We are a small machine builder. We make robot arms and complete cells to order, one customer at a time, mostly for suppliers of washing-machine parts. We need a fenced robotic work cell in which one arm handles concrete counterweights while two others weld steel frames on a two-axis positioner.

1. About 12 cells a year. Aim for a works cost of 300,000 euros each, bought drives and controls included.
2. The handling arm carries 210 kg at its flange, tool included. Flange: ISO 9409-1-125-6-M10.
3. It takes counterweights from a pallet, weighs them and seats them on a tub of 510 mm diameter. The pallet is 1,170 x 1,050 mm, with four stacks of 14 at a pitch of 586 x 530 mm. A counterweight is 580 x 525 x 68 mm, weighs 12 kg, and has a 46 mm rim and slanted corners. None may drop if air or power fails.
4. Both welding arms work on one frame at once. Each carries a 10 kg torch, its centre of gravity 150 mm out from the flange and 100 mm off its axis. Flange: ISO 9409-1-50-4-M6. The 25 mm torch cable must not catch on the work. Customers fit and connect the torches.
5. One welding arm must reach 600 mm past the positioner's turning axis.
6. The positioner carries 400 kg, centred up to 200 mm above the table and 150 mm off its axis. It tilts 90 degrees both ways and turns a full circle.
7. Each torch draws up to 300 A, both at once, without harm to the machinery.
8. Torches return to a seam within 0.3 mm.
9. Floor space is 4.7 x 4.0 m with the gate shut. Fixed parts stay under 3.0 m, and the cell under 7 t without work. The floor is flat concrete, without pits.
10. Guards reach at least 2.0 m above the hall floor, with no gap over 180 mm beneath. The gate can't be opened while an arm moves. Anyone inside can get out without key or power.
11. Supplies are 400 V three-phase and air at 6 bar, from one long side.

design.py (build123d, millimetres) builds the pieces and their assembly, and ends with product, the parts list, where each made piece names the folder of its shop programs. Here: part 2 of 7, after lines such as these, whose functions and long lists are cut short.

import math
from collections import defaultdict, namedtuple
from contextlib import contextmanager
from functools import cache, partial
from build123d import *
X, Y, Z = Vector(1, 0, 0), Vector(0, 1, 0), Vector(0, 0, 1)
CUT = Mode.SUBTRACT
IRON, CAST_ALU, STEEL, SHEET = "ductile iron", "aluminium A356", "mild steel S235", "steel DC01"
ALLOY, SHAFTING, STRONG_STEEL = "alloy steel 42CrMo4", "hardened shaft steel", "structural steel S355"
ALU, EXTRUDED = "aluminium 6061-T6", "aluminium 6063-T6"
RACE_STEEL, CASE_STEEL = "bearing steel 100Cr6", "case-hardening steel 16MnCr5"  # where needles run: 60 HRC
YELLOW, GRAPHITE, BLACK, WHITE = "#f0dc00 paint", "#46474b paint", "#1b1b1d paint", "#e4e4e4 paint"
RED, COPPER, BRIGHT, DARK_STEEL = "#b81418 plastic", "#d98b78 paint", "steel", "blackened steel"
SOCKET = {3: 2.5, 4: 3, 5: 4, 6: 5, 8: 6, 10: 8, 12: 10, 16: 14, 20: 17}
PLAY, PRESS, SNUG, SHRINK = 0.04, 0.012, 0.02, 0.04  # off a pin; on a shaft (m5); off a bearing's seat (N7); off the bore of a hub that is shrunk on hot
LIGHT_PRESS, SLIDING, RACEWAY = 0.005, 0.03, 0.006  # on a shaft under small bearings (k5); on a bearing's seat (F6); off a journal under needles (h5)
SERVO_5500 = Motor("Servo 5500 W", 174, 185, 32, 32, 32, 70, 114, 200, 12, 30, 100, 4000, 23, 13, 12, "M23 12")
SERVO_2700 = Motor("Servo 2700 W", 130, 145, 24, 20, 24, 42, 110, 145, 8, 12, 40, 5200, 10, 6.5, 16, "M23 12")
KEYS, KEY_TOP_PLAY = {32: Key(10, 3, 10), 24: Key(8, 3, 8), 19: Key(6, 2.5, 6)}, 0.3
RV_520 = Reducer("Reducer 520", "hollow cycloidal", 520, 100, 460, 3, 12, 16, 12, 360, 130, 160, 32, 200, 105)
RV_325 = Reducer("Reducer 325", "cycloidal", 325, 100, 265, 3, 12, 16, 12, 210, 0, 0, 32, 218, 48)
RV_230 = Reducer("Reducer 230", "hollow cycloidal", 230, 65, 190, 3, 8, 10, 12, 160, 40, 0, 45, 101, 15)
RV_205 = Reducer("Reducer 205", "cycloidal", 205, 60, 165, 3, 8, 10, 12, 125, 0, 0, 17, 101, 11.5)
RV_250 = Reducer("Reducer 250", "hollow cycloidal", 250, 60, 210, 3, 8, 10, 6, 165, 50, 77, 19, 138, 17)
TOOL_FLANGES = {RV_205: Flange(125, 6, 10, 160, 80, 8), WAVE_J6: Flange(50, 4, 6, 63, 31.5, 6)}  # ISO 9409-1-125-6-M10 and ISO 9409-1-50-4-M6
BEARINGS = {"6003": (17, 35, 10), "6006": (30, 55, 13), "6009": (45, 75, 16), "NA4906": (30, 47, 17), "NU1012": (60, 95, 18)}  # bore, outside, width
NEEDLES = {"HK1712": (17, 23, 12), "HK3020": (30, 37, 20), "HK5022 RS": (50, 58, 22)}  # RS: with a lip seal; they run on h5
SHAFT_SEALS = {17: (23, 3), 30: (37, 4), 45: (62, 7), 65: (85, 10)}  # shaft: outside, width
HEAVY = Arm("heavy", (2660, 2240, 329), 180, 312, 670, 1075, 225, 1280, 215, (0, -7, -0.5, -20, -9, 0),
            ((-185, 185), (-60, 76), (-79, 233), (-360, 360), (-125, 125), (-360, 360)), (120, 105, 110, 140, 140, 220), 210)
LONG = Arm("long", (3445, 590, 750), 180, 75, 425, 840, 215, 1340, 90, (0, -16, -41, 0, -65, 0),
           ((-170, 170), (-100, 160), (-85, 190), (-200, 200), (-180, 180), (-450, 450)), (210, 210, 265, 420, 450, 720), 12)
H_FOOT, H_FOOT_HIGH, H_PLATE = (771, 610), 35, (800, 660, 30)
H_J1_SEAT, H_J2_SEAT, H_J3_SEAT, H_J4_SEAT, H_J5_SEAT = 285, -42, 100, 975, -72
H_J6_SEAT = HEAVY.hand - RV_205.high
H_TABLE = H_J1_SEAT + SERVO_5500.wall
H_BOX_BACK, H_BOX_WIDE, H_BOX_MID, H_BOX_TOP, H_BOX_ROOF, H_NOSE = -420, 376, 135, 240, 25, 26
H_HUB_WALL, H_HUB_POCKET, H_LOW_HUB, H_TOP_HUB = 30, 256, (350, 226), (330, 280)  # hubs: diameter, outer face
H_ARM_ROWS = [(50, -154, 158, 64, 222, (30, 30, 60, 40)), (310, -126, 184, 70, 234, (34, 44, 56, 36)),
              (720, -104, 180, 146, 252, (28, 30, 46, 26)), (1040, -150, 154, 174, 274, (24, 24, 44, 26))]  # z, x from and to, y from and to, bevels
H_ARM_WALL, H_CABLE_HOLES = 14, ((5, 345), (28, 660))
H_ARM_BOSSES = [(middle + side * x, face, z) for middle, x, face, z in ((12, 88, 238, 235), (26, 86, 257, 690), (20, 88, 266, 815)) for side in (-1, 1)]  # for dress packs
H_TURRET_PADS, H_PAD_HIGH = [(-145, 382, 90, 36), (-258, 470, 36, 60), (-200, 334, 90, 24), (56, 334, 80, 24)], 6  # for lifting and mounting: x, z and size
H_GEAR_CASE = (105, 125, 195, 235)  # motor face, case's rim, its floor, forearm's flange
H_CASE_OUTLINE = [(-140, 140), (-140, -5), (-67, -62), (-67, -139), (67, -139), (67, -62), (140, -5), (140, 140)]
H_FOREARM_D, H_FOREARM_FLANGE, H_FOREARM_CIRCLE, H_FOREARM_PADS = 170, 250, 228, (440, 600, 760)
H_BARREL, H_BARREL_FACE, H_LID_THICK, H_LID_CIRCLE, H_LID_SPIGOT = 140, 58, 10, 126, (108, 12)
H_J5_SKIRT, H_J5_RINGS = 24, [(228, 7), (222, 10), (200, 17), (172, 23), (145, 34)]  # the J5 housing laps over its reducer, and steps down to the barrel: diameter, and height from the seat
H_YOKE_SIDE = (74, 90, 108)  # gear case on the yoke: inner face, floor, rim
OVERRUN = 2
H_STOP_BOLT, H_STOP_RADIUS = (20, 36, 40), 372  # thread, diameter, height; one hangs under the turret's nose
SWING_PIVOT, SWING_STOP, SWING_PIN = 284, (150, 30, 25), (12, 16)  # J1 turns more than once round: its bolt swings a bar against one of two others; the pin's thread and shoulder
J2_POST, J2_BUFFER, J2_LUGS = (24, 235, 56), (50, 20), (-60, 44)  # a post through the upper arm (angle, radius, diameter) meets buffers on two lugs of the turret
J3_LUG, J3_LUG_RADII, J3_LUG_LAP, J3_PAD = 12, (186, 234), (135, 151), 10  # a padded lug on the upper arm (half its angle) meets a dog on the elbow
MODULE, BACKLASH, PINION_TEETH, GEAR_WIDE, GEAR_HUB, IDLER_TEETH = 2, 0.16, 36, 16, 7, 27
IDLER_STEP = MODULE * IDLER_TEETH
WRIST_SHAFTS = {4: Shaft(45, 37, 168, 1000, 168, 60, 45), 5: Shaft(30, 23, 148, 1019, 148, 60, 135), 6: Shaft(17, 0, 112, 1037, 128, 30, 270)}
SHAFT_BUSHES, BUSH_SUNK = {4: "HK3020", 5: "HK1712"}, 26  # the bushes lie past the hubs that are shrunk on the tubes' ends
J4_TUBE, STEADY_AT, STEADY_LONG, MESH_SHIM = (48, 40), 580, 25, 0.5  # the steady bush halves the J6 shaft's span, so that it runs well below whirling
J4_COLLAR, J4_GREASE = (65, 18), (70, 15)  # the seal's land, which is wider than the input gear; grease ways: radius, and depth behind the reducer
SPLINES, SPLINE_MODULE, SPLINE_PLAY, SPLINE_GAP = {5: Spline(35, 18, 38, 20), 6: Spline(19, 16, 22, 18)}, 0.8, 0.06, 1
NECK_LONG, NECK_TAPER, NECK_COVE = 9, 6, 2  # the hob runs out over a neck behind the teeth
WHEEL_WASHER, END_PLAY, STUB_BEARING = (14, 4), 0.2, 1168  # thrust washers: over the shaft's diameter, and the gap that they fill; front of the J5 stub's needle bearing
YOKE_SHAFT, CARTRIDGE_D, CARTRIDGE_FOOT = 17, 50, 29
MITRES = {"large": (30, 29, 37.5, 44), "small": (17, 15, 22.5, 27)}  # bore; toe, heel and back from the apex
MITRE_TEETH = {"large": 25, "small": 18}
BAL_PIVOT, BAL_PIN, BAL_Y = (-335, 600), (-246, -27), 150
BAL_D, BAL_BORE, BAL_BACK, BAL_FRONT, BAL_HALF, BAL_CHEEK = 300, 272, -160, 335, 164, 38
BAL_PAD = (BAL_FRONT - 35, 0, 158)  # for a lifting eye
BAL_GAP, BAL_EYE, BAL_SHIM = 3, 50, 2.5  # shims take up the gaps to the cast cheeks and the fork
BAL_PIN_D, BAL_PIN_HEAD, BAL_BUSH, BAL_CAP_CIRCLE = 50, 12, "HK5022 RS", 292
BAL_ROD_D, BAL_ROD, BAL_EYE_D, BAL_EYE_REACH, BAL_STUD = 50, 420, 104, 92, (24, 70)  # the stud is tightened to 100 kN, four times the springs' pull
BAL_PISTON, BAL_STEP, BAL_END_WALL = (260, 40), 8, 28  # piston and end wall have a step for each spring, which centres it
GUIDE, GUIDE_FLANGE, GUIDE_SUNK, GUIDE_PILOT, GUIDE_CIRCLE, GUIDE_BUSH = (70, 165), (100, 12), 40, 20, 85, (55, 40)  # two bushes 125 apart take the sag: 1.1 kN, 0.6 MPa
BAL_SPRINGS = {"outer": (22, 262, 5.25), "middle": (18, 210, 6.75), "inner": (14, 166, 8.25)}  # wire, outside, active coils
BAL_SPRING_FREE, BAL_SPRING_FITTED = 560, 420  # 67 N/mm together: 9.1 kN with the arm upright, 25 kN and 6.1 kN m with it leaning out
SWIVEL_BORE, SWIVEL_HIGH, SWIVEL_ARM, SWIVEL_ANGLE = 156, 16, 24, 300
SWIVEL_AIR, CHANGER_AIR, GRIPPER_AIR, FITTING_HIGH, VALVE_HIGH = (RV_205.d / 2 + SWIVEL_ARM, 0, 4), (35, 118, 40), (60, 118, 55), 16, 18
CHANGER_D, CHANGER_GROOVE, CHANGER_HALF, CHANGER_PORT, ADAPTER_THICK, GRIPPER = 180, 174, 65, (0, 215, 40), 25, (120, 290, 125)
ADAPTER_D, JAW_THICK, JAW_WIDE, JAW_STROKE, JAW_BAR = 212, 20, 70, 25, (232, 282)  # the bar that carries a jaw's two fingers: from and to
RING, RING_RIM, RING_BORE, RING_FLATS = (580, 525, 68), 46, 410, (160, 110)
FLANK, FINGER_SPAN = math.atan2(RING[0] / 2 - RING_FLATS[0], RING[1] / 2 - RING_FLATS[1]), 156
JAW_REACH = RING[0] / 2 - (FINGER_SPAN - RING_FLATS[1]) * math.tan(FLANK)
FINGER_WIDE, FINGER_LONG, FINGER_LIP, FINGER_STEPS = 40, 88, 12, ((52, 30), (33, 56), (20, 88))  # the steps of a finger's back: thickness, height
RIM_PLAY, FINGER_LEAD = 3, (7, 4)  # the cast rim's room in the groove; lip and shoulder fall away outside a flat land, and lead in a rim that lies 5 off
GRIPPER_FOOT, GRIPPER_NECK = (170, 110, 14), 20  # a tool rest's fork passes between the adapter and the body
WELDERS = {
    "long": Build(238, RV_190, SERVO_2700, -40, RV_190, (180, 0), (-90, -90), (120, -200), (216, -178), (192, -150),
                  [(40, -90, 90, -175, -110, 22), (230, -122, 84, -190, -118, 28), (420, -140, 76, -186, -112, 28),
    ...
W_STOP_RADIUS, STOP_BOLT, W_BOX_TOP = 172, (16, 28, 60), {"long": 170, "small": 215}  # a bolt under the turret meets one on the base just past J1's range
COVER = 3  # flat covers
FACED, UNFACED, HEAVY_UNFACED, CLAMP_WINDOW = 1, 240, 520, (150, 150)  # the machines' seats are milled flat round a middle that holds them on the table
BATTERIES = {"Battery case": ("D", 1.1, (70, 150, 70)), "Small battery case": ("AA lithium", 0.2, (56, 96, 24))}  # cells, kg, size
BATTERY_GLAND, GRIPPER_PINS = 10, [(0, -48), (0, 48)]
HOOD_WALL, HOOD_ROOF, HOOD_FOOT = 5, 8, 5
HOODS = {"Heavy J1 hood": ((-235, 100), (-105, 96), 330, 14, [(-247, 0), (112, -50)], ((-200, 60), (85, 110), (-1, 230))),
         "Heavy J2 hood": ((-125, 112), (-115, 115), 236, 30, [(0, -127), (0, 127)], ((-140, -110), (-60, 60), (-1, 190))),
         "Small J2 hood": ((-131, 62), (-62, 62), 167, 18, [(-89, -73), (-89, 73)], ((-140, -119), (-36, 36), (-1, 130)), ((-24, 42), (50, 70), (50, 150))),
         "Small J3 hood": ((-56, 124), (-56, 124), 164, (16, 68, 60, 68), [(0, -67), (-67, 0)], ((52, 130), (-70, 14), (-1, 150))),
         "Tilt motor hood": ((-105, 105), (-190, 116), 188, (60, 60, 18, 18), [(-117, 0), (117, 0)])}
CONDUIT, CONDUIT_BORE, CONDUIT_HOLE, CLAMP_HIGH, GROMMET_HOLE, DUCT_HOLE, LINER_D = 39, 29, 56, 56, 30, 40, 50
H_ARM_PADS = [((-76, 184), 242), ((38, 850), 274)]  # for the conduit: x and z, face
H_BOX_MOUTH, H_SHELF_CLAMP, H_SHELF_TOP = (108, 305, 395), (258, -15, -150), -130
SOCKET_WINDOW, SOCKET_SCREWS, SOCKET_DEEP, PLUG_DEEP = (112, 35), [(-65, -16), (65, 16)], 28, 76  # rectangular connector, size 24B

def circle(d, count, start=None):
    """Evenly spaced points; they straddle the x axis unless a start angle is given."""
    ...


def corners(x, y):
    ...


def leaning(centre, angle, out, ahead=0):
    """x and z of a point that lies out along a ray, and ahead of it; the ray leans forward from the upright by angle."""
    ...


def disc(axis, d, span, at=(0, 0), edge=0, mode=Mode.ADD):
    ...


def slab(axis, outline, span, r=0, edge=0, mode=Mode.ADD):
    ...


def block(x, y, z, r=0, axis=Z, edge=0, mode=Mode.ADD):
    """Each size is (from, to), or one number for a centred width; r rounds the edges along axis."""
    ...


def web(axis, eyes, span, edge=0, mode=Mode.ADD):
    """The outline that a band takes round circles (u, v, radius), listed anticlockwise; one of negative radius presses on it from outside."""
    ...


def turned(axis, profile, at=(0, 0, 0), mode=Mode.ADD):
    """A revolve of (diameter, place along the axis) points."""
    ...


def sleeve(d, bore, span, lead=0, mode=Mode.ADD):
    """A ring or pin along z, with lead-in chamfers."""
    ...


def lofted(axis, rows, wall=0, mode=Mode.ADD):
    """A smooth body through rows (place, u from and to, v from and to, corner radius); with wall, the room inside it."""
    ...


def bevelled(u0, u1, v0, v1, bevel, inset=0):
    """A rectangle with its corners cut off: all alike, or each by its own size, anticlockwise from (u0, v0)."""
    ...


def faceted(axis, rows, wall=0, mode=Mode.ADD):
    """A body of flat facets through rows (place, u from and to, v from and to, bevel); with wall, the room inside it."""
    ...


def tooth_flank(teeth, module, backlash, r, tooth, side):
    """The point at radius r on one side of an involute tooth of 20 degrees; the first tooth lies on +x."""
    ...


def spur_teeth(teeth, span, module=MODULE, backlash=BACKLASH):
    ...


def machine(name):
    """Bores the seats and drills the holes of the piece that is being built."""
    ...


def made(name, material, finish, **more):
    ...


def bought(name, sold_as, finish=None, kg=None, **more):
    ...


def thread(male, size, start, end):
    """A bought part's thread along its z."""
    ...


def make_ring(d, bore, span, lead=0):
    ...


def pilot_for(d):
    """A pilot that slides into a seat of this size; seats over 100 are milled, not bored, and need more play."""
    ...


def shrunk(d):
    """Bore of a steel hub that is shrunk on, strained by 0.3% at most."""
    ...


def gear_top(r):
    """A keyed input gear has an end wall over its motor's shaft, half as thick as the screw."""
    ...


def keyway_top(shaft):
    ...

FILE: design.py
for bore, (outside, wide) in SHAFT_SEALS.items():
    bought(f"Shaft seal {bore}", f"lip seal {bore} x {outside} x {wide}", "black rubber", material="rubber FKM" if bore > 45 else "rubber NBR")(partial(make_ring, outside + 0.1, bore, (0, wide)))


@bought("Grease nipple", "grease nipple DIN 71412 A, M6", "zinc steel", threads=[thread(True, 6, 0, -5)])
def make_grease_nipple():
    with BuildPart() as part:
        turned(Z, [(0, -5), (6, -5), (6, 3), (4, 5), (6.5, 7), (6.5, 8), (4, 10), (0, 10)])
        slab(Z, circle(8, 6), (0, 3))
    return part.part


def make_screw_plug(size):
    with BuildPart() as part:
        sleeve(size, 0, (-0.8 * size, 0), lead=0.4)
        slab(Z, circle(0.58 * size, 6), (-0.5 * size, 0), mode=CUT)
    return part.part


for size in (6, 10):
    bought(f"Screw plug M{size}", f"flush socket screw plug M{size}, with thread seal", DARK_STEEL, threads=[thread(True, size, 0, -0.8 * size)])(partial(make_screw_plug, size))


@bought("Air fitting", "push-in fitting M5 for a hose of 6", "#2878c8 plastic", 0.004, threads=[thread(True, 5, 0, -4)])
def make_air_fitting():
    with BuildPart() as part:
        turned(Z, [(2.5, -4), (5, -4), (5, 0), (11, 0), (11, FITTING_HIGH), (6, FITTING_HIGH), (6, 4), (2.5, 4)])
    return part.part


@bought("Non-return valve", "screw-in non-return valve M5, male and female, with bleed screw", "chrome", 0.01, threads=[thread(True, 5, 0, -4), thread(False, 5, VALVE_HIGH, VALVE_HIGH - 6)])
def make_non_return_valve():
    with BuildPart() as part:
        slab(Z, circle(12.7, 6), (0, VALVE_HIGH))
        sleeve(5, 0, (-4, 0))
        turned(Z, [(0, -4), (2.5, -4), (2.5, VALVE_HIGH - 6), (5, VALVE_HIGH - 6), (5, VALVE_HIGH), (0, VALVE_HIGH)], mode=CUT)
    return part.part


def make_stop_bolt(size, d, high):
    with BuildPart() as part:
        sleeve(d, 0, (0, high), lead=1)
        sleeve(size, 0, (-size - 2, 1), lead=0.6)
        with BuildSketch(Plane.XY.offset(high)):
            RegularPolygon(SOCKET[size] / 2, 6, major_radius=False)
        extrude(amount=-10, mode=CUT)
    return part.part


for name, (size, d, high) in (("Stop bolt", STOP_BOLT), ("Heavy stop bolt", H_STOP_BOLT)):
    bought(name, f"stop bolt M{size}, {d} x {high}, with hexagon socket", DARK_STEEL, material=ALLOY, threads=[thread(True, size, 0, -size - 2)])(partial(make_stop_bolt, size, d, high))


@bought("Shoulder screw", f"shoulder screw ISO 7379 {SWING_PIN[1]} x {SWING_STOP[2]}, M{SWING_PIN[0]}", DARK_STEEL, material=ALLOY, threads=[thread(True, SWING_PIN[0], 0, -18)])
def make_shoulder_screw():
    (size, d), top = SWING_PIN, SWING_STOP[2] + 0.25
    with BuildPart() as part:
        turned(Z, [(0, -18), (size - 1, -18), (size, -17.5), (size, 0), (d - PLAY, 0), (d - PLAY, top), (24, top), (24, top + 10), (22, top + 11), (0, top + 11)])
        with BuildSketch(Plane.XY.offset(top + 11)):
            RegularPolygon(4, 6, major_radius=False)
        extrude(amount=-6, mode=CUT)
    return part.part


@bought("Stop buffer", f"polyurethane buffer {J2_BUFFER[0]} x {J2_BUFFER[1]} on a steel plate with stud M10", "black plastic", 0.08, threads=[thread(True, 10, 0, -16)])
def make_stop_buffer():
    d, high = J2_BUFFER
    with BuildPart() as part:
        turned(Z, [(0, -16), (9, -16), (10, -15.5), (10, 0), (d, 0), (d, high - 3), (d - 6, high), (0, high)])
    return part.part


# ================================================================ stock shapes
def make_plate(name, size, r=0, window=None, at=(0, 0)):
    with BuildPart() as part:
        block(size[0], size[1], (0, size[2]), r=r)
        if window:
            block(*[(middle - span / 2, middle + span / 2) for middle, span in zip(at, window)], (0, size[2]), r=8, mode=CUT)
        machine(name)
    return part.part


def make_round_plate(name, d, thick, bore=0):
    with BuildPart() as part:
        with BuildSketch():
            Circle(d / 2)
            if bore:
                Circle(bore / 2, mode=CUT)
        extrude(amount=thick)
        machine(name)
    return part.part


def make_box_tube(name, section, length, mitred=False):
    wide, high, wall = section
    with BuildPart() as part:
        with BuildSketch():
            RectangleRounded(wide, high, 2 * wall)
            RectangleRounded(wide - 2 * wall, high - 2 * wall, wall, mode=CUT)
        extrude(amount=length)
        if mitred:
            extrude(part.faces().filter_by(Axis.Z), amount=wide)
            split(bisect_by=Plane((0, 0, 0), z_dir=Z - X))
            split(bisect_by=Plane((0, 0, length), z_dir=-Z - X))
        machine(name)
    return part.part


def plate(name, size, finish, material=STEEL, **shape):
    made(name, material, finish)(partial(make_plate, name, size, **shape))


def round_plate(name, d, thick, finish, material=STEEL, bore=0):
    made(name, material, finish)(partial(make_round_plate, name, d, thick, bore))


def box_tube(name, section, length, finish, **ends):
    made(name, STEEL, finish)(partial(make_box_tube, name, section, length, **ends))


# ================================================================ heavy arm
H_BASE_TOP = H_J1_SEAT - RV_520.high + RV_520.step
H_SHOULDER = (HEAVY.out, HEAVY.up)
BAL_CHEEKS = [(BAL_Y + side * (BAL_HALF + BAL_GAP), BAL_Y + side * (BAL_HALF + BAL_GAP + BAL_CHEEK)) for side in (-1, 1)]
BAL_FORK = ((BAL_Y - 70, BAL_Y - BAL_EYE / 2 - BAL_GAP), (BAL_Y + BAL_EYE / 2 + BAL_GAP, BAL_Y + 70))
J2_ENDS = [(J2_POST[0] + end + side * OVERRUN, side) for end, side in zip(HEAVY.ranges[1], (-1, 1))]  # where the post meets each buffer
J2_LUG_FACE = J2_POST[2] / 2 + J2_BUFFER[1]


@made("Swing stop", ALU, "aluminium")
def make_swing_stop():
    """It is crushed between two stop bolts, and renewed after a hit"""
    long, wide, thick = SWING_STOP
    with BuildPart() as part:
        web(Z, [(0, 0, wide / 2), (long, 0, wide / 2)], (0, thick))
        machine("Swing stop")
    return part.part


@bought("Stop pad", f"polyurethane pad {J3_PAD} thick, 95 Shore A", "black plastic", 0.01)
def make_stop_pad():
    with BuildPart() as part:
        block(J3_PAD, J3_LUG_LAP, J3_LUG_RADII)
    return part.part


@made("Heavy base", IRON, GRAPHITE)
def make_heavy_base():
    with BuildPart() as part:
        block(*H_FOOT, (0, H_FOOT_HIGH), r=55)
        turned(Z, [(0, 20), (604, 20), (600, 50), (540, H_BASE_TOP - 12), (530, H_BASE_TOP), (0, H_BASE_TOP)])
        block((H_BOX_BACK, -272), H_BOX_WIDE, (20, H_BOX_TOP), r=20, axis=X)  # connector box
        block((-300, -150), 300, (20, 165), r=20, axis=X)
        block((300, 372), 170, (20, 58), r=12, edge=5)  # pad of the mastering fixture
        turned(Z, [(0, 0), (566, 0), (562, 45), (520, H_BASE_TOP - 45), (500, H_BASE_TOP - 35), (0, H_BASE_TOP - 35)], mode=CUT)
        block((H_BOX_BACK, -292), H_BOX_WIDE - 60, (50, H_BOX_TOP - H_BOX_ROOF), r=15, axis=X, mode=CUT)
        block((-300, -150), 260, (50, 145), r=15, axis=X, mode=CUT)
        disc(Z, RV_520.hollow, (0, H_BASE_TOP), mode=CUT)
        machine("Heavy base")
    return part.part


@made("Heavy turret", IRON, YELLOW)
def make_heavy_turret():
    wall = (H_J2_SEAT - SERVO_5500.wall, H_J2_SEAT)
    near = BAL_CHEEKS[1][1]
    with BuildPart() as part:
        disc(Z, 570, (H_J1_SEAT, H_TABLE))
        slab(Z, [(-270, -285), (135, -285), (345, -125), (345, 45), (110, 215), (110, near), (-270, near)], (H_J1_SEAT, H_TABLE), r=25)
        web(Y, [(140, H_TABLE + 6, 20), (315, H_TABLE + 6, 20), (*H_SHOULDER, 200)], wall)  # shoulder wall
        slab(Y, [(150, H_TABLE - 5), (335, H_TABLE - 5), (420, 520), (190, 530)], (H_J2_SEAT - 1, 40), r=12)
        slab(Y, [(180, H_TABLE + 12), (315, H_TABLE + 12), (366, 452), (204, 452)], (H_J2_SEAT, 41), r=12, mode=CUT)
        for x in (150, 290):  # ribs under the motor
            slab(X, [(-125, H_TABLE - 5), (wall[0] + 2, H_TABLE - 5), (wall[0] + 2, 505), (wall[0] - 8, 505)], (x, x + 24))
        disc(Y, 337, (H_J2_SEAT, 50), at=H_SHOULDER, mode=CUT)
        turned(Y, [(336, H_J2_SEAT - 1), (400, H_J2_SEAT - 1), (400, H_J2_SEAT), (392, 38), (378, 46), (340, 46)], at=(HEAVY.out, 0, HEAVY.up))
        for angle, side in J2_ENDS:  # lugs of the J2 buffers
            slab(Y, [leaning(H_SHOULDER, angle, out, side * (J2_LUG_FACE + behind)) for out, behind in ((172, 0), (264, 0), (264, 34), (132, 78))], J2_LUGS, r=4)
        slab(Z, [(325, -50), (397, -24), (397, 24), (325, 44)], (H_J1_SEAT, H_J1_SEAT + H_NOSE), r=8)  # nose of the J1 stop bolt
        for cheek in BAL_CHEEKS:
            slab(Y, [(-10, H_TABLE - 8), (-10, 400), (-150, 450), (-295, 625), (-380, 580), (-285, 420), (-262, H_TABLE - 8)], cheek, r=8)
            disc(Y, 112, cheek, at=BAL_PIVOT)
        for x, z, long, high in H_TURRET_PADS:
            block((x - long / 2, x + long / 2), (near - 2, near + H_PAD_HIGH), (z - high / 2, z + high / 2), r=6, axis=Y)
        block((4, H_BOX_MOUTH[0]), (270, near), (H_TABLE - 8, 470), r=14, axis=Y)  # cable box
        block((14, H_BOX_MOUTH[0] - 14), (269, near - 14), (H_TABLE, 455), r=8, axis=Y, mode=CUT)
        disc(X, CONDUIT_HOLE, (80, 120), at=H_BOX_MOUTH[1:], mode=CUT)
        disc(Z, RV_520.hollow, (H_J1_SEAT, H_TABLE + 140), mode=CUT)
        machine("Heavy turret")
    return part.part


@made("Heavy upper arm", IRON, YELLOW)
def make_heavy_upper_arm():
    low, top = (seat + RV_325.high - RV_325.step for seat in (H_J2_SEAT, H_J3_SEAT))
    elbow = (0, HEAVY.upper)
    with BuildPart() as part:
        faceted(Z, H_ARM_ROWS)
        for x, face, z in H_ARM_BOSSES:
            disc(Y, 34, (200, face), at=(x, z), edge=4)
        for (x, z), face in H_ARM_PADS:
            block((x - 46, x + 46), (face - 34, face), (z - 24, z + 24), r=8, axis=Y)
        faceted(Z, H_ARM_ROWS, H_ARM_WALL, mode=CUT)
        disc(Y, H_LOW_HUB[0], (low, H_LOW_HUB[1]), edge=10)
        disc(Y, RV_325.d + 16, (100, top + 1), at=elbow, mode=CUT)
        disc(Y, H_TOP_HUB[0], (top, H_TOP_HUB[1]), at=elbow, edge=8)
        block(400, (0, low), (0, 400), mode=CUT)
        disc(Y, J2_POST[2], (J2_LUGS[1] - J2_BUFFER[0], H_LOW_HUB[1] - 4), at=leaning((0, 0), *J2_POST[:2]))
        slab(Y, [leaning(elbow, 180 + side * J3_LUG, out, -side * J3_PAD) for side in (-1, 1) for out in J3_LUG_RADII[::side]], (J3_LUG_LAP[0], 165))
        for lug in BAL_FORK:
            web(Y, [(*BAL_PIN, 56), (-90, -10, 80)], lug)
            disc(Y, BAL_PIN_D - 6, lug, at=BAL_PIN, mode=CUT)  # cored; the rod pin is driven out through it
        disc(Y, H_HUB_POCKET, (low + RV_325.step + H_HUB_WALL, 300), edge=8, mode=CUT)
        disc(Y, H_HUB_POCKET, (top + RV_325.step + H_HUB_WALL, 320), at=elbow, edge=8, mode=CUT)
        disc(Y, H_LOW_HUB[0] - 44, (low + RV_325.step + H_HUB_WALL + 4, H_LOW_HUB[1] - 22), edge=12, mode=CUT)
        block(150, (110, 190), (100, 190), r=20, mode=CUT)  # core way into the beam
        disc(Y, H_HUB_POCKET + 50, (H_LOW_HUB[1], 300), mode=CUT)
        for x, z in H_CABLE_HOLES:
            block((x - 40, x + 40), (195, 300), (z - 75, z + 75), r=38, axis=Y, mode=CUT)
        machine("Heavy upper arm")
    return part.part


def wrist_motor_at(number):
    """y and z of a wrist motor's axis."""
    shaft = WRIST_SHAFTS[number]
    return circle(MODULE * (shaft.teeth + PINION_TEETH), 1, shaft.angle)[0]


@made("Heavy elbow housing", IRON, YELLOW)
def make_heavy_elbow_housing():
    _, rim, floor, front = H_GEAR_CASE
    wall, j3 = (H_J3_SEAT - SERVO_5500.wall, H_J3_SEAT), (0, -HEAVY.rise)
    with BuildPart() as part:
        slab(X, H_CASE_OUTLINE, (rim, rim + 26), r=12)
        web(X, [(-67, 69, 58), (0, -66, 56), (67, 69, 58)], (rim + 20, floor + 14), edge=5)
        disc(X, 160, (rim + 20, floor + 16))
        disc(X, H_FOREARM_FLANGE + 6, (floor + 10, front))
        disc(Y, 360, wall, at=j3)
        slab(Y, [(rim + 4, 60), (rim + 4, -66), (70, -66), (rim + 4, -345), (front - 18, -290), (front - 6, -165), (front - 6, 60)], wall, r=5)
        turned(Y, [(334, H_J3_SEAT - 1), (360, H_J3_SEAT - 1), (360, H_J3_SEAT), (356, 138), (334, 138)], at=(0, 0, -HEAVY.rise))
        for angle in range(-70, 20, 25):  # ribs round the collar
            disc(Y, 22, (wall[0] + 4, 126), at=leaning(j3, angle, 176), edge=3)
        for y in (-90, -20, 20, 90):  # ribs on the gear case
            slab(Y, [(rim + 24, 100), (rim + 24, 138), (floor + 8, 129), (floor + 8, 100)], (y - 6, y + 6))
        for x in (rim + 4, front - 42):  # two ribs, the shelf and a sloping plate make a box under the gear case
            slab(X, [(-60, -40), (-60, -135), (72, -290), (72, -40)], (x, x + 20))
        slab(X, [(-40, -137), (-40, -156), (72, -287), (72, -268)], (rim + 20, front - 38))
        disc(X, 36, (rim, front - 20), at=(38, -182), mode=CUT)  # the box's core leaves through both ribs
        slab(Y, [(rim + 4, 60), (rim + 4, -42), (10, -50), (170, -240), (front - 6, -110), (front - 6, -30), (floor + 6, 60)], (H_J3_SEAT - 1, 132), r=5)  # haunch, from the case to the collar
        slab(X, [(wall[0], -67), (wall[1], -42), (wall[1], -110), (wall[0], -110)], (40, rim + 4))
        ends = [(180 + end + side * (OVERRUN + J3_LUG), side) for end, side in zip(HEAVY.ranges[2], (-1, 1))]
        slab(Y, [leaning(j3, angle, out) for angle, side in ends for out in (174, J3_LUG_RADII[1])[::side]], (wall[0], J3_LUG_LAP[1]))  # dog of the J3 stop
        disc(Y, 334, (H_J3_SEAT, 140), at=j3, mode=CUT)
        block((front - 30, front - 6), (-40, wall[0] + 4), (-135, -90))
        block((rim + 20, H_SHELF_CLAMP[0] + 46), (-40, wall[1]), (H_SHELF_CLAMP[2], H_SHELF_TOP), r=8)  # shelf for the cable clamp
        disc(X, MODULE * WRIST_SHAFTS[4].teeth + 12, (rim, floor), mode=CUT)
        for number in WRIST_SHAFTS:
            disc(X, MODULE * PINION_TEETH + 14, (rim, floor), at=wrist_motor_at(number), mode=CUT)
        disc(X, 54, (floor, front), mode=CUT)
        machine("Heavy elbow housing")
    return part.part


@made("Wrist motor plate", ALU, YELLOW)
def make_wrist_motor_plate():
    with BuildPart() as part:
        slab(Z, H_CASE_OUTLINE, (0, SERVO_2700.wall), r=12)
        machine("Wrist motor plate")
    return part.part


@made("Heavy forearm", CAST_ALU, YELLOW)
def make_heavy_forearm():
    root, d = H_GEAR_CASE[3], H_FOREARM_D
    with BuildPart() as part:
        turned(X, [(0, root), (H_FOREARM_FLANGE, root), (H_FOREARM_FLANGE, root + 25), (206, root + 25), (200, root + 50), (d, root + 105), (d, H_J4_SEAT - 75),
                   (196, H_J4_SEAT - 60), (200, H_J4_SEAT - 36), (RV_230.d, H_J4_SEAT - 30), (RV_230.d, H_J4_SEAT), (0, H_J4_SEAT)])
        block((root + 95, H_J4_SEAT - 68), d + 6, 26, r=5, axis=X)  # side ribs
        for x in H_FOREARM_PADS:
            block((x - 13, x + 13), 90, (60, d / 2 + 8), r=12)
        turned(X, [(0, root), (172, root), (172, root + 45), (d - 26, root + 100), (d - 26, H_J4_SEAT - 72), (170, H_J4_SEAT - 56), (170, H_J4_SEAT - 32),
                   (J4_COLLAR[0] + 9, H_J4_SEAT - 22), (J4_COLLAR[0] + 9, H_J4_SEAT), (0, H_J4_SEAT)], mode=CUT)
        machine("Heavy forearm")
    return part.part


H_WRIST_BACK, H_WRIST_THROAT = H_J4_SEAT + RV_230.high - RV_230.step - HEAVY.fore, 34


@made("Heavy wrist body", IRON, YELLOW)
def make_heavy_wrist_body():
    with BuildPart() as part:
        turned(X, [(0, H_WRIST_BACK), (206, H_WRIST_BACK), (206, H_WRIST_BACK + 18), (196, H_WRIST_BACK + 24), (136, H_WRIST_BACK + 24), (112, H_WRIST_BACK + 50), (0, H_WRIST_BACK + 50)])
        lofted(X, [(-205, -52, 52, -52, 52, 46), (-150, -51, 51, -46, 46, 30), (-95, -52, 52, -46, 46, 22), (-40, -54, 54, -47, 47, 18)])
        block((-170, -125), 44, (30, 50), r=10)  # mounting pad
        disc(X, 116, (-184, -172), edge=2)  # beads round the neck
        disc(X, 130, (-206, -194), edge=2)
        disc(Y, H_BARREL, (H_J5_SEAT + 5, H_BARREL_FACE))
        skirt, rings = H_J5_SEAT - H_J5_SKIRT, [(d, H_J5_SEAT + up) for (d, top), (_, foot) in zip(H_J5_RINGS, [(0, -H_J5_SKIRT), *H_J5_RINGS]) for up in (foot, top)]
        turned(Y, [(0, H_J5_SEAT), (RV_205.d + 7, H_J5_SEAT), (RV_205.d + 7, skirt), *rings, (0, rings[-1][1])])
        turned(Y, [(0, -48), (112, -48), (112, 36), (104, 42), (104, H_BARREL_FACE), (0, H_BARREL_FACE)], mode=CUT)
        disc(Y, 82, (H_J5_SEAT, 0), mode=CUT)
        rear, front = J5_SPACERS["bearing"][1] - HEAVY.fore, STUB_BEARING - HEAVY.fore + 5  # the collar of the needle bearing
        turned(X, [(0, H_WRIST_BACK), (42, H_WRIST_BACK), (42, H_WRIST_BACK + 32), (66, H_WRIST_BACK + 46), (66, rear - 6), (52, rear), (42, rear),
                   (42, front), (66, front + 8), (66, -30), (0, -30)], mode=CUT)
        machine("Heavy wrist body")
    return part.part


@made("Wrist barrel lid", STEEL, YELLOW)
def make_wrist_barrel_lid():
    """Its bush carries the near side of the yoke"""
    spigot, low = pilot_for(H_LID_SPIGOT[0]), -H_LID_SPIGOT[1]
    with BuildPart() as part:
        turned(Z, [(0, low), (spigot - 2, low), (spigot, low + 1), (spigot, 0), (H_BARREL, 0), (H_BARREL, H_LID_THICK - 0.5), (H_BARREL - 1, H_LID_THICK), (0, H_LID_THICK)])
        machine("Wrist barrel lid")
    return part.part


H_YOKE_EYES = [(0, 0, 68), (107, -24, 44), (107, 24, 44)]
H_YOKE_FAR = H_J5_SEAT - RV_205.high + RV_205.step

@made("Heavy wrist yoke", IRON, YELLOW)
def make_heavy_wrist_yoke():
    inner, floor, rim = H_YOKE_SIDE
    counter = 2 * IDLER_STEP
    with BuildPart() as part:
        turned(X, [(0, H_J6_SEAT - 30), (132, H_J6_SEAT - 30), (166, H_J6_SEAT - 16), (RV_205.d - 6, H_J6_SEAT - 16), (RV_205.d, H_J6_SEAT - 13), (RV_205.d, H_J6_SEAT), (0, H_J6_SEAT)])
        web(Y, [(counter, 0, 34), (142, -62, 8), (142, 62, 8)], (-44, inner + 2))  # case of the mitre gears
        web(Y, H_YOKE_EYES, (inner, rim))
        web(Y, [(0, 0, 95), (86, -30, 20), (86, 30, 20)], (H_YOKE_FAR - 20, H_YOKE_FAR), edge=5)
        with BuildSketch(Plane.XY.offset(-52)):  # the far cheek sweeps round the reducer to the J6 housing
            with BuildLine():
                FilletPolyline((60, H_YOKE_FAR - 19), (152, H_YOKE_FAR - 19), (152, -40), radius=56)
                FilletPolyline((60, H_YOKE_FAR - 1), (124, H_YOKE_FAR - 1), (124, -40), radius=24)
                Line((60, H_YOKE_FAR - 19), (60, H_YOKE_FAR - 1))
                Line((124, -40), (152, -40))
            make_face()
        strap = extrude(amount=104, dir=Z, mode=Mode.PRIVATE)
        add(strap.fillet(7, strap.edges().filter_by(Plane.XY)))
        web(Y, [(0, 0, 33), (counter, 0, 33)], (floor, rim), mode=CUT)
        block((counter - 27, H_J6_SEAT + 30), 58, 54, r=26, axis=Y, mode=CUT)
        machine("Heavy wrist yoke")
    return part.part


@made("Yoke cover", STEEL, YELLOW)
def make_yoke_cover():
    with BuildPart() as part:
        web(Z, H_YOKE_EYES, (0, COVER))
        machine("Yoke cover")
    return part.part


def make_gear(teeth, bore, wide=GEAR_WIDE, hub=0, keyed=False):
    """A spur gear from z = 0 up, on a hub below"""
    with BuildPart() as part:
        spur_teeth(teeth, (0, wide))
        if hub:
            sleeve(bore + 2 * GEAR_HUB, 0, (-hub, 0))
        turned(Z, [(0, -hub), (bore + 1, -hub), (bore, 0.5 - hub), (bore, wide - 0.5), (bore + 1, wide), (0, wide)], mode=CUT)
        if keyed:
            block((0, keyway_top(round(bore))), KEYS[round(bore)].wide, (-hub, wide), mode=CUT)
    return part.part


def bush_seats(number):
    long, deep = WRIST_SHAFTS[number].end - WRIST_SHAFTS[number].start, BUSH_SUNK + NEEDLES[SHAFT_BUSHES[number]][2]
    return [(0, deep), (long - deep, long)]


J5_BEARING = (H_J4_SEAT + RV_230.high, H_J4_SEAT + RV_230.high + BEARINGS["6006"][2])
J5_SPACERS = {"bearing": (J5_BEARING[1], STUB_BEARING - BEARINGS["NA4906"][2]), "gear": (STUB_BEARING, HEAVY.fore - MITRES["large"][3])}
STUBS = {number: (WRIST_SHAFTS[number].end + SPLINE_GAP, HEAVY.fore - MITRES[size][1]) for number, size in ((5, "large"), (6, "small"))}
STUB_LONG, STUB_BUSH = STUBS[5][1] - STUBS[5][0], NEEDLES[SHAFT_BUSHES[5]][2]
STUB_SEATS = [(0, STUBS[6][0] + SPLINES[6].grip + SPLINE_GAP + STUB_BUSH - STUBS[5][0]), (STUB_LONG - BUSH_SUNK - STUB_BUSH, STUB_LONG)]  # the J6 sleeve runs in the rear one
SHAFT_LEAD = (0.4, 1.5)  # lead-in taper at each end of a drive shaft: off the diameter, and long
J4_WELDS, J4_SPIGOT = (H_GEAR_CASE[3] + 5, WRIST_SHAFTS[4].end - 52), (34, 8)  # spigot: bore, length


def make_j4_journal(rear):
    """One end of the J4 shaft, welded into the tube and ground with it; its shoulder stops the ball bearing (rear), or the reducer's input gear and carries its seal"""
    shaft, (tube, tube_bore), (bore, spigot) = WRIST_SHAFTS[4], J4_TUBE, J4_SPIGOT
    shoulder, weld = (H_GEAR_CASE[3] - shaft.start, J4_WELDS[0] - shaft.start) if rear else (shaft.end - H_J4_SEAT - 1.5, shaft.end - J4_WELDS[1])
    land, (collar, wide) = shoulder - BEARINGS["6009"][2], J4_COLLAR
    if rear:
        seats = [(shaft.d, land), (shaft.d + PRESS, land), (shaft.d + PRESS, shoulder), (tube, shoulder)]
    else:
        seats = [(shaft.d, shoulder), (collar - 2, shoulder), (collar, shoulder + 3), (collar, shoulder + wide), (tube, shoulder + wide)]
    with BuildPart() as part:
        turned(Z, [(bore, 0), (shaft.d - SHAFT_LEAD[0], 0), (shaft.d, SHAFT_LEAD[1]), *seats, (tube, weld),
                   (tube_bore - 0.1, weld), (tube_bore - 0.1, weld + spigot - 0.5), (tube_bore - 1.1, weld + spigot), (bore, weld + spigot)])
        sleeve(shaft.bore, 0, bush_seats(4)[0], mode=CUT)
    return part.part


def make_drive_shaft(number):
    """Its spline is smaller than its journals, so that it pulls out to the rear through bushes and seals"""
    shaft, spline, (off, lead) = WRIST_SHAFTS[number], SPLINES[number], SHAFT_LEAD
    d, long = shaft.d, shaft.end - shaft.start
    plain, neck = long - spline.long, SPLINE_MODULE * (spline.teeth - 2.5) - 0.2
    with BuildPart() as part:
        turned(Z, [(0, 0), (d - off, 0), (d, lead), (d, plain - NECK_LONG - NECK_TAPER), (neck, plain - NECK_LONG), (neck, plain), (0, plain)])
        spur_teeth(spline.teeth, (plain, long), SPLINE_MODULE, SPLINE_PLAY)
        with Locations((0, 0, plain)):
            Torus(neck / 2 + NECK_COVE, NECK_COVE, mode=CUT)
        if shaft.bore:
            sleeve(shaft.bore - 1, 0, (0, long), mode=CUT)
            for span in bush_seats(number):
                sleeve(shaft.bore, 0, span, mode=CUT)
        machine(f"J{number} drive shaft")
    return part.part


@made("J5 stub shaft", SHAFTING, BRIGHT)
def make_j5_stub_shaft():
    """m5 under its sleeve, bearings and gear, and relieved under the spacers"""
    shaft, (off, lead) = WRIST_SHAFTS[5], SHAFT_LEAD
    d = shaft.d + PRESS
    with BuildPart() as part:
        turned(Z, [(shaft.bore - 1, 0), (d - off, 0), (d, lead), (d, STUB_LONG - lead), (d - off, STUB_LONG), (shaft.bore - 1, STUB_LONG)])
        for span in J5_SPACERS.values():
            sleeve(d + 1, shaft.d - 0.2, [at - STUBS[5][0] for at in span], mode=CUT)
        for span in STUB_SEATS:
            sleeve(shaft.bore, 0, span, mode=CUT)
    return part.part


@made("J6 stub shaft", SHAFTING, BRIGHT)
def make_j6_stub_shaft():
    d, (off, lead), long = WRIST_SHAFTS[6].d, SHAFT_LEAD, STUBS[6][1] - STUBS[6][0]
    with BuildPart() as part:
        turned(Z, [(0, 0), (d - off, 0), (d, lead), (d, long - lead), (d - off, long), (0, long)])
    return part.part


def spline_outline(number):
    """The section of a sleeve's broach."""
    teeth = SPLINES[number].teeth
    radii = [SPLINE_MODULE * (teeth / 2 + up) for up in (-0.55, -0.15, 0.25, 0.65, 1.05)]
    return [tooth_flank(teeth, SPLINE_MODULE, 0, r, k, side) for k in range(teeth) for side in (-1, 1) for r in radii[::-side]]


def make_spline_sleeve(number, broached=True):
    spline, bore = SPLINES[number], shrunk(WRIST_SHAFTS[number].d)
    minor, long = SPLINE_MODULE * (spline.teeth - 1), spline.long + SPLINE_GAP + spline.grip
    with BuildPart() as part:
        sleeve(spline.sleeve, 0, (0, long), lead=0.5)
        turned(Z, [(0, 0), (minor + 3, 0), (minor, 1.5), (minor, spline.long - 1), (bore, spline.long), (bore, long - 0.5), (bore + 1, long), (0, long)], mode=CUT)
        if broached:
            slab(Z, spline_outline(number), (0, long), mode=CUT)
    return part.part


def make_mitre_gear(size):
    """Straight teeth of 20 degrees, the first on +x, with their apex at the origin"""
    (bore, toe, heel, back), teeth, cone = MITRES[size], MITRE_TEETH[size], math.pi / 4
    base, module = math.asin(math.sin(cone) * math.cos(math.radians(20))), 2 * heel / teeth
    tip, root = (cone + math.atan(modules * module * math.sin(cone) / heel) for modules in (1, -1.25))

    def unrolled(slope):
        return math.acos(math.cos(slope) / math.cos(base)) / math.sin(base) - math.acos(math.tan(base) / math.tan(slope)) if slope > base else 0

    def flank(slope, k, side):
        angle = math.tau * k / teeth + side * (math.pi / 2 / teeth - BACKLASH / 2 / heel + unrolled(cone) - unrolled(slope))
        return heel * math.tan(slope) * math.cos(angle), heel * math.tan(slope) * math.sin(angle)

    with BuildPart() as part:
        with BuildSketch(mode=Mode.PRIVATE) as section:
            with BuildLine():
                for k in range(teeth):
                    for side in (-1, 1):
                        ThreePointArc(*[flank(slope, k, side) for slope in (root, cone, tip)])
                    Line(flank(tip, k, -1), flank(tip, k, 1))
                    Line(flank(root, k, 1), flank(root, k + 1, -1))
            make_face()
        loft([Pos(0, 0, z) * section.sketch.face().scale(z / heel) for z in (toe, heel)], ruled=True)
        turned(Z, [(2 * heel, heel), (2 * heel + 4 * module, heel - 2 * module), (2 * heel + 6 * module, heel)], mode=CUT)  # back cone
        turned(Z, [(0, heel), (2 * heel - 6 * module, heel), (bore + 12, back), (0, back)])
        sleeve(shrunk(bore), 0, (toe, back), mode=CUT)
    return part.part


made("J4 drive tube", STRONG_STEEL, BRIGHT)(partial(make_ring, *J4_TUBE, (0, J4_WELDS[1] - J4_WELDS[0])))  # drawn precision tube
made("J4 rear journal", ALLOY, BRIGHT)(partial(make_j4_journal, True))
made("J4 front journal", ALLOY, BRIGHT)(partial(make_j4_journal, False))
for number in SPLINES:
    d = WRIST_SHAFTS[number].d
    made(f"J{number} drive shaft", RACE_STEEL, BRIGHT)(partial(make_drive_shaft, number))
    made(f"J{number} spline sleeve", ALLOY, BRIGHT)(partial(make_spline_sleeve, number))
    made(f"J{number} thrust washer", "phosphor bronze", "bronze")(partial(make_ring, d + WHEEL_WASHER[0], d + 0.2, (0, WHEEL_WASHER[1] - END_PLAY), 0.3))
for number, shaft in WRIST_SHAFTS.items():
    made(f"J{number} wheel", ALLOY, BRIGHT)(partial(make_gear, shaft.teeth, shrunk(shaft.d)))
    made(f"J{number} pinion", ALLOY, BRIGHT)(partial(make_gear, PINION_TEETH, shrunk(SERVO_2700.shaft), hub=shaft.wheel - WRIST_SHAFTS[6].wheel, keyed=True))
made("Yoke gear", ALLOY, BRIGHT)(partial(make_gear, IDLER_TEETH, shrunk(YOKE_SHAFT)))
made("Yoke idler", ALLOY, BRIGHT)(partial(make_gear, IDLER_TEETH, NEEDLES["HK1712"][1]))
made("Idler pin", RACE_STEEL, BRIGHT)(partial(make_ring, YOKE_SHAFT, 0, (H_YOKE_SIDE[0], H_YOKE_SIDE[2] - 1), 0.5))  # h5, for the needles; its hole is reamed under size
for which, (start, end) in J5_SPACERS.items():  # ground on fitting to the gear's mounting distance
    made(f"J5 {which} spacer", "steel C45", BRIGHT)(partial(make_ring, 35, 31, (0, end - start)))
bought("Thrust cage", "needle thrust cage AXK 1730, 17 x 30 x 2", "chrome")(partial(make_ring, 30, 17.1, (MITRES["small"][3], MITRES["large"][1])))
bought("Mesh shim", "shim ring DIN 988 17 x 24, thickness chosen on fitting", BRIGHT, material="spring steel")(partial(make_ring, 24, 17.1, (0, MESH_SHIM)))
bought("Steady bush", "oil-filled sintered bush 17 x 22 x 25", "bronze", material="sintered bronze")(partial(make_ring, WRIST_SHAFTS[5].bore - 1 - 0.06, WRIST_SHAFTS[6].d + 0.06, (0, STEADY_LONG), 0.6))
for size, kg in (("large", 0.24), ("small", 0.065)):
    bought(f"Mitre gear {size}", f"mitre gear of {MITRE_TEETH[size]} teeth, hardened and lapped in pairs, bore {MITRES[size][0]}", BRIGHT, kg)(partial(make_mitre_gear, size))


@made("Cross shaft", ALLOY, BRIGHT)
def make_cross_shaft():
    """Its collar hands the mitre gear's thrust to the bearing"""
    _, toe, _, back = MITRES["small"]
    d, end = YOKE_SHAFT + LIGHT_PRESS, H_YOKE_SIDE[2] - 1
    with BuildPart() as part:
        turned(Z, [(0, toe), (d - 1, toe), (d, toe + 0.5), (d, back), (21, back), (21, CARTRIDGE_FOOT), (d, CARTRIDGE_FOOT), (d, end - 0.5), (d - 1, end), (0, end)])
    return part.part


@made("Shaft cartridge", RACE_STEEL, BRIGHT)
def make_shaft_cartridge():
    """Holds both bearings of a cross shaft; their seats are over size by more than the 0.024 that shrinking it into the yoke takes. On J5 it is also the yoke's journal"""
    (_, bore, wide), top = BEARINGS["6003"], H_YOKE_SIDE[1]
    with BuildPart() as part:
        sleeve(CARTRIDGE_D, bore + SLIDING, (CARTRIDGE_FOOT, top), lead=0.5)
        sleeve(bore + 2, bore - 5, (CARTRIDGE_FOOT + wide, top - wide))
    return part.part


def make_input_shaft(size, reducer_at):
    """Its collar stops the mitre gear on one side, and the shim that sets the mesh against the reducer's input gear on the other"""
    bore, toe, _, back = MITRES[size]
    big, thin, shoulder, end = bore + PRESS, RV_205.bore + PRESS, reducer_at + 1.5 - MESH_SHIM, reducer_at + gear_top(RV_205) - 1
    with BuildPart() as part:
        turned(Z, [(0, toe), (big - 1, toe), (big, toe + 0.5), (big, back), (bore + 6, back), (bore + 6, back + 6), (RV_205.bore + 5, back + 6), (RV_205.bore + 5, shoulder),
                   (thin, shoulder), (thin, end - 0.5), (thin - 1, end), (0, end)])
    return part.part


made("J5 input shaft", ALLOY, BRIGHT)(partial(make_input_shaft, "large", -H_J5_SEAT))
made("J6 input shaft", ALLOY, BRIGHT)(partial(make_input_shaft, "small", H_J6_SEAT - 2 * IDLER_STEP))


@made("Balancer case", IRON, YELLOW)
def make_balancer_case():
    head = [(150, -85), (150, 85), (85, 152), (-85, 152), (-150, 85), (-150, -85), (-85, -152), (85, -152)]
    with BuildPart() as part:
        turned(X, [(0, BAL_BACK), (BAL_D + 14, BAL_BACK), (BAL_D + 14, BAL_BACK + 26), (BAL_D - 4, BAL_BACK + 36), (BAL_D - 4, BAL_FRONT - 20), (0, BAL_FRONT - 20)])
        slab(X, head, (BAL_FRONT - 70, BAL_FRONT), r=30, edge=6)
        disc(X, BAL_D + 6, (BAL_FRONT - 86, BAL_FRONT - 68), edge=2)  # bead behind the head
        block((BAL_PAD[0] - 20, BAL_PAD[0] + 20), 50, (140, BAL_PAD[2]), r=6)
        disc(Y, 100, (-BAL_HALF, BAL_HALF))
        wall, boss, recess = BAL_FRONT - BAL_END_WALL, BAL_FRONT - GUIDE_SUNK - GUIDE_PILOT, BAL_FRONT - GUIDE_SUNK + 4
        hub = BAL_SPRINGS["inner"][1] - 2 * BAL_SPRINGS["inner"][0] - 4
        steps = [(outside + 3, wall - BAL_STEP * (k + up)) for k, (_, outside, _) in enumerate(reversed(BAL_SPRINGS.values())) for up in (0, 1)]
        turned(X, [(0, BAL_FRONT), (GUIDE_FLANGE[0] - 8, BAL_FRONT), (GUIDE_FLANGE[0] - 8, recess), (GUIDE[0] - 8, recess), (GUIDE[0] - 8, boss), (hub - 16, boss), (hub, wall - BAL_STEP), (hub, wall),
                   *steps, (BAL_BORE, wall - 4 * BAL_STEP), (BAL_BORE, BAL_BACK), (0, BAL_BACK)], mode=CUT)
        machine("Balancer case")
    return part.part


@made("Balancer guide", STRONG_STEEL, DARK_STEEL)
def make_balancer_guide():
    """It reaches into the inner spring, with a bush at each end"""
    (flange, thick), (bush, wide), d, bore = GUIDE_FLANGE, GUIDE_BUSH, pilot_for(GUIDE[0]), BAL_ROD_D + 2
    low = thick - GUIDE[1]
    with BuildPart() as part:
        turned(Z, [(0, low), (d - 3, low), (d - 1, low + 1), (d - 1, -GUIDE_PILOT - 2), (d, -GUIDE_PILOT), (d, 0), (flange - 1, 0), (flange - 1, thick - 0.5), (flange - 2, thick), (0, thick)])
        turned(Z, [(0, low), (bush + 1, low), (bush, low + 0.5), (bush, low + wide), (bore, low + wide), (bore, thick - wide), (bush, thick - wide), (bush, thick - 0.5),
                   (bush + 1, thick), (0, thick)], mode=CUT)
        machine("Balancer guide")
    return part.part


@made("Balancer rod", STRONG_STEEL, "chrome")
def make_balancer_rod():
    with BuildPart() as part:
        sleeve(BAL_ROD_D, 0, (0, BAL_ROD))
        machine("Balancer rod")
    return part.part


@made("Balancer eye", STRONG_STEEL, YELLOW)
def make_balancer_eye():
    corner = 8 - BAL_EYE_REACH - 2 * FACED
    with BuildPart() as part:
        web(Z, [(0, 0, BAL_EYE_D / 2), (corner, 22, 8), (corner, -22, 8)], (0, BAL_EYE))
        machine("Balancer eye")
    return part.part


@made("Balancer piston", STRONG_STEEL, DARK_STEEL)
def make_balancer_piston():
    d, thick = BAL_PISTON
    steps = [(outside - 2 * wire - off, BAL_STEP * k + up) for k, (wire, outside, _) in enumerate(reversed(BAL_SPRINGS.values())) for off, up in ((4, 0), (2, 1), (2, BAL_STEP))]
    with BuildPart() as part:
        turned(Z, [(0, 0), *steps, (d, steps[-1][1]), (d, thick - 1), (d - 2, thick), (0, thick)])
        machine("Balancer piston")
    return part.part


def make_balancer_pin(name, length):
    with BuildPart() as part:
        d = BAL_PIN_D - RACEWAY
        turned(Z, [(0, -length), (d - 2, -length), (d, 2 - length), (d, 0), (100, 0), (100, BAL_PIN_HEAD - 2), (96, BAL_PIN_HEAD), (0, BAL_PIN_HEAD)])
        machine(name)
    return part.part


BAL_PIVOT_LONG = BAL_CHEEK + BAL_GAP + NEEDLES[BAL_BUSH][2] - 1
made("Balancer pivot pin", CASE_STEEL, DARK_STEEL)(partial(make_balancer_pin, "Balancer pivot pin", BAL_PIVOT_LONG))
made("Balancer rod pin", CASE_STEEL, DARK_STEEL)(partial(make_balancer_pin, "Balancer rod pin", BAL_FORK[1][1] - BAL_FORK[0][0] - 12))
round_plate("Balancer cap", BAL_D + 14, 12, YELLOW)
bought("Rod stud", f"stud DIN 976 M{BAL_STUD[0]} x {BAL_STUD[1]}, grade 10.9", DARK_STEEL, material=ALLOY,
       threads=[thread(True, BAL_STUD[0], 0, BAL_STUD[1])])(partial(make_ring, BAL_STUD[0], 0, (0, BAL_STUD[1]), 1.5))
bought("Shim ring", "support ring DIN 988 50 x 62, thickness chosen on fitting", BRIGHT, material="spring steel")(partial(make_ring, 62, BAL_PIN_D + 0.1, (0, BAL_SHIM)))
bought("Guide bush", f"PTFE-lined plain bush {BAL_ROD_D} x {GUIDE_BUSH[0]} x {GUIDE_BUSH[1]}", BRIGHT)(partial(make_ring, GUIDE_BUSH[0] + SHRINK, BAL_ROD_D + 0.1, (0, GUIDE_BUSH[1])))
for which, (wire, outside, _) in BAL_SPRINGS.items():
    made(f"Balancer {which} spring", "spring steel", DARK_STEEL)(partial(make_ring, outside, outside - 2 * wire, (0, BAL_SPRING_FITTED)))
round_plate("Heavy hub cover", H_HUB_POCKET + 44, COVER, YELLOW)
plate("Heavy connector plate", (H_BOX_WIDE - 4, 210, 5), GRAPHITE, r=18, window=SOCKET_WINDOW)


def make_hood(name, x, y, high, bevel, feet, *gaps):
    """A cast motor hood, open toward z = 0, with screw feet; gaps: cable notches (x, y, z spans)."""
    with BuildPart() as part:
        slab(Z, bevelled(*x, *y, bevel), (0, high), r=10)
        fillet(part.faces().sort_by(Axis.Z)[-1].edges(), 7)
        for u, v in feet:
            block((u - 14, u + 14), (v - 14, v + 14), (0, HOOD_FOOT), r=6)
        slab(Z, bevelled(*x, *y, bevel, HOOD_WALL), (-10, high - HOOD_ROOF), r=5, edge=3, mode=CUT)
        for gap in gaps:
            block(*gap, mode=CUT)
        machine(name)
    return part.part


for name, sizes in HOODS.items():
    made(name, CAST_ALU, YELLOW)(partial(make_hood, name, *sizes))


def make_battery_case(name, wide, long, high):
    with BuildPart() as part:
        block(wide, 4 * long / 3, (0, 6), r=6)
        block(wide, long, (5, high), r=8, edge=2)
        block(30, 2 * long / 3, (high - 2, high + 6), r=10)
        disc(Z, 14, (-BATTERY_GLAND, 0), edge=1)  # gland of its lead
        machine(name)
    return part.part


for name, (cells, kg, size) in BATTERIES.items():
    bought(name, f"encoder back-up battery case with four {cells} cells, and a lead with two cores for each axis", GRAPHITE, kg)(partial(make_battery_case, name, *size))


def make_changer_half(name, lock):
    """One half of the tool changer with its signal module; lock: the piston (+) or its socket (-)."""
    with BuildPart() as part:
        turned(Z, [(0, 0), (CHANGER_D - 16, 0), (CHANGER_D - 16, 8), (CHANGER_D, 10), (CHANGER_D, 26), (CHANGER_GROOVE, 28), (CHANGER_GROOVE, 36), (CHANGER_D, 38),
                   (CHANGER_D, CHANGER_HALF - 2), (CHANGER_D - 4, CHANGER_HALF), (0, CHANGER_HALF)])
        block(70, (80, 135), (10, CHANGER_HALF - 4), r=5)
        disc(Y, 34, (130, CHANGER_PORT[1]), at=CHANGER_PORT[::2], edge=4)
        disc(Y, 42, (175, 205), at=CHANGER_PORT[::2], edge=2)
        if lock > 0:
            sleeve(70, 0, (CHANGER_HALF - 1, CHANGER_HALF + 30), lead=1)
            block(60, (-112, -80), (SWIVEL_HIGH + 4, CHANGER_HALF - 4), r=5)  # the lock's valve
            sleeve(500, SWIVEL_BORE - 0.1, (0, SWIVEL_HIGH + 1), mode=CUT)
            sleeve(pilot_for(TOOL_FLANGES[RV_205].recess), 0, (2 - TOOL_FLANGES[RV_205].deep, 2), lead=1)
        else:
            sleeve(70, 0, (0, 32), mode=CUT)
            sleeve(pilot_for(TOOL_FLANGES[RV_205].recess), 0, (CHANGER_HALF - 2, CHANGER_HALF + TOOL_FLANGES[RV_205].deep - 2), lead=1)
        machine(name)
    return part.part


CHANGER_UNIT = "pneumatic ball-lock tool changer, 300 kg, with air swivel, slip ring, signal module, and its own 24 V lock valve and lock switches"


@bought("Changer swivel", CHANGER_UNIT, "aluminium", 1.4)
def make_changer_swivel():
    """The ring that stands still while J6 turns, with its torque arm"""
    out = RV_205.d / 2
    with BuildPart() as part:
        sleeve(CHANGER_D, SWIVEL_BORE, (1, SWIVEL_HIGH), lead=0.5)
        block((CHANGER_D / 2 - 6, out + SWIVEL_ARM), 36, (1, SWIVEL_HIGH))
        block((out, out + SWIVEL_ARM), 36, (-56, 2))
        machine("Changer swivel")
    return part.part


for name, lock, kg in (("Changer master", 1, 5.9), ("Changer tool plate", -1, 3.2)):
    bought(name, CHANGER_UNIT, "aluminium", kg)(partial(make_changer_half, name, lock))
round_plate("Gripper adapter", ADAPTER_D, ADAPTER_THICK, "aluminium", ALU)
# Without air or power the jaws stay shut: the springs alone give 900 N, and a counterweight at 3 g wedges them open with 350.
GRIPPER_UNIT = ("long-stroke parallel gripper with double-acting air cylinder, 6 bar, 2500 N, 30 a jaw, with closing springs that keep 900 N without air, "
                "its 24 V valve that opens it only under power, pressure switch and jaw switches")


@bought("Gripper body", GRIPPER_UNIT, "#c9c83c paint", 9)
def make_gripper_body():
    wide, long, high = GRIPPER
    with BuildPart() as part:
        block(*GRIPPER_FOOT[:2], (0, GRIPPER_FOOT[2]), r=10)
        block(wide - 10, GRIPPER_FOOT[1], (0, GRIPPER_NECK + 1), r=10)
        block(wide, long, (GRIPPER_NECK, high), r=14, edge=3)
        block(wide + 2, 8, (40, high), mode=CUT)
        block(wide - 8, 10, (38, high - 4))
        block(70.1, long, (high - 40.05, high - 19.95), mode=CUT)  # T-slot of the slides
        block(50.1, long, (high - 20, high), mode=CUT)
        disc(Z, 8.02, (0, 10), at=GRIPPER_PINS[0], mode=CUT)  # a hole and a slot take the two pins
        with BuildSketch(), Locations(GRIPPER_PINS[1]):
            SlotOverall(10, 8.02, rotation=90)
        extrude(amount=10, mode=CUT)
        machine("Gripper body")
    return part.part


@bought("Gripper slide", GRIPPER_UNIT, BRIGHT, 1.2)
def make_gripper_slide():
    with BuildPart() as part:
        block(70, (30, 120), (-40, -20))
        block(50, (30, 120), (-20, 4))
        machine("Gripper slide")
    return part.part


@made("Gripper jaw", ALU, "#c9c83c paint")
def make_gripper_jaw():
    half = [(25, 32), (25, 130), (JAW_WIDE / 2, 170), (JAW_WIDE / 2, JAW_BAR[1])]
    with BuildPart() as part:
        slab(Z, half + [(-x, y) for x, y in half[::-1]], (0, JAW_THICK), r=10)
        machine("Gripper jaw")
    return part.part


def finger_place(side):
    """Where a finger stands on its bar: x points out of the ring's flank."""
    return Pos(side * FINGER_SPAN, JAW_REACH) * Rot(0, 0, 90 - side * math.degrees(FLANK))


@made("Jaw bar", ALU, GRAPHITE)
def make_jaw_bar():
    edge, back = FINGER_WIDE / 2 + 3, FINGER_STEPS[0][0] + 4
    end = [tuple((finger_place(1) * Pos(*at)).position)[:2] for at in ((-FINGER_LIP - 4, -edge), (back, -edge), (back, edge))]
    half = [(FINGER_SPAN - 50, JAW_BAR[0]), *end, (FINGER_SPAN - 30, JAW_BAR[1])]
    with BuildPart() as part:
        slab(Z, half + [(-x, y) for x, y in half[::-1]], (0, JAW_THICK), r=6)
        machine("Jaw bar")
    return part.part


@made("Gripper finger", "PA12", "#cfc8bc plastic")
def make_gripper_finger():
    """The counterweight's rim lies in the groove between its shoulder and its lip."""
    lip, land, fall = FINGER_LONG - FINGER_LIP, FINGER_LEAD[0] - FINGER_LIP, FINGER_LEAD[1]
    shoulder = lip - RING_RIM - RIM_PLAY
    back = [(thick, z) for (thick, top), (_, foot) in zip(FINGER_STEPS, ((0, 0), *FINGER_STEPS)) for z in (foot, top)]
    with BuildPart() as part:
        slab(Y, [*back, (-FINGER_LIP, FINGER_LONG), (-FINGER_LIP, lip + fall), (land, lip), (0, lip), (0, shoulder), (land, shoulder), (-FINGER_LIP, shoulder - fall), (-FINGER_LIP, 0)],
             (-FINGER_WIDE / 2, FINGER_WIDE / 2))
        fillet([edge for edge in part.edges().filter_by(Axis.Y) if edge.center().X > 1 and edge.center().Z > 1], 1.2)
        machine("Gripper finger")
    return part.part


def make_counterweight():
    (long, wide, high), (u, v) = RING, RING_FLATS
    rim = [(long / 2, -v), (long / 2, v), (u, wide / 2), (-u, wide / 2), (-long / 2, v), (-long / 2, -v), (-u, -wide / 2), (u, -wide / 2)]
    with BuildPart() as part:
        slab(Z, rim, (high - RING_RIM, high), r=70)
        turned(Z, [(0, 0), (wide - 36, 0), (wide - 14, high - RING_RIM), (0, high - RING_RIM)])
        turned(Z, [(0, 0), (RING_BORE, 0), (RING_BORE, 38), (RING_BORE + 36, 48), (RING_BORE + 46, high), (0, high)], mode=CUT)
        for at in [(-260, 0), (260, 0), *corners(175, 195)]:  # pockets of the tub screws
            disc(Z, 38, (high - 22, high), at=at, mode=CUT)
            disc(Z, 12, (0, high), at=at, mode=CUT)
        for at in circle(RING_BORE + 34, 8):  # lugs on the inner ledge
            disc(Z, 28, (30, high - 8), at=at)
    return part.part


bought("Counterweight", "concrete counterweight of a washing machine", "#a4a8ba paint", 12, prop=True)(make_counterweight)
bought("Held counterweight", "concrete counterweight of a washing machine, in hand", "#d2601e paint", 12, prop=True)(make_counterweight)


# ================================================================ welding arms
def j1_faces(arm):
    """Top of a welding arm's base, and underside of its turret."""
    seat, gap = WELDERS[arm.name].j1_seat, RV_250.high - RV_250.step
    return (seat - gap, seat) if arm is LONG else (seat, seat + gap)
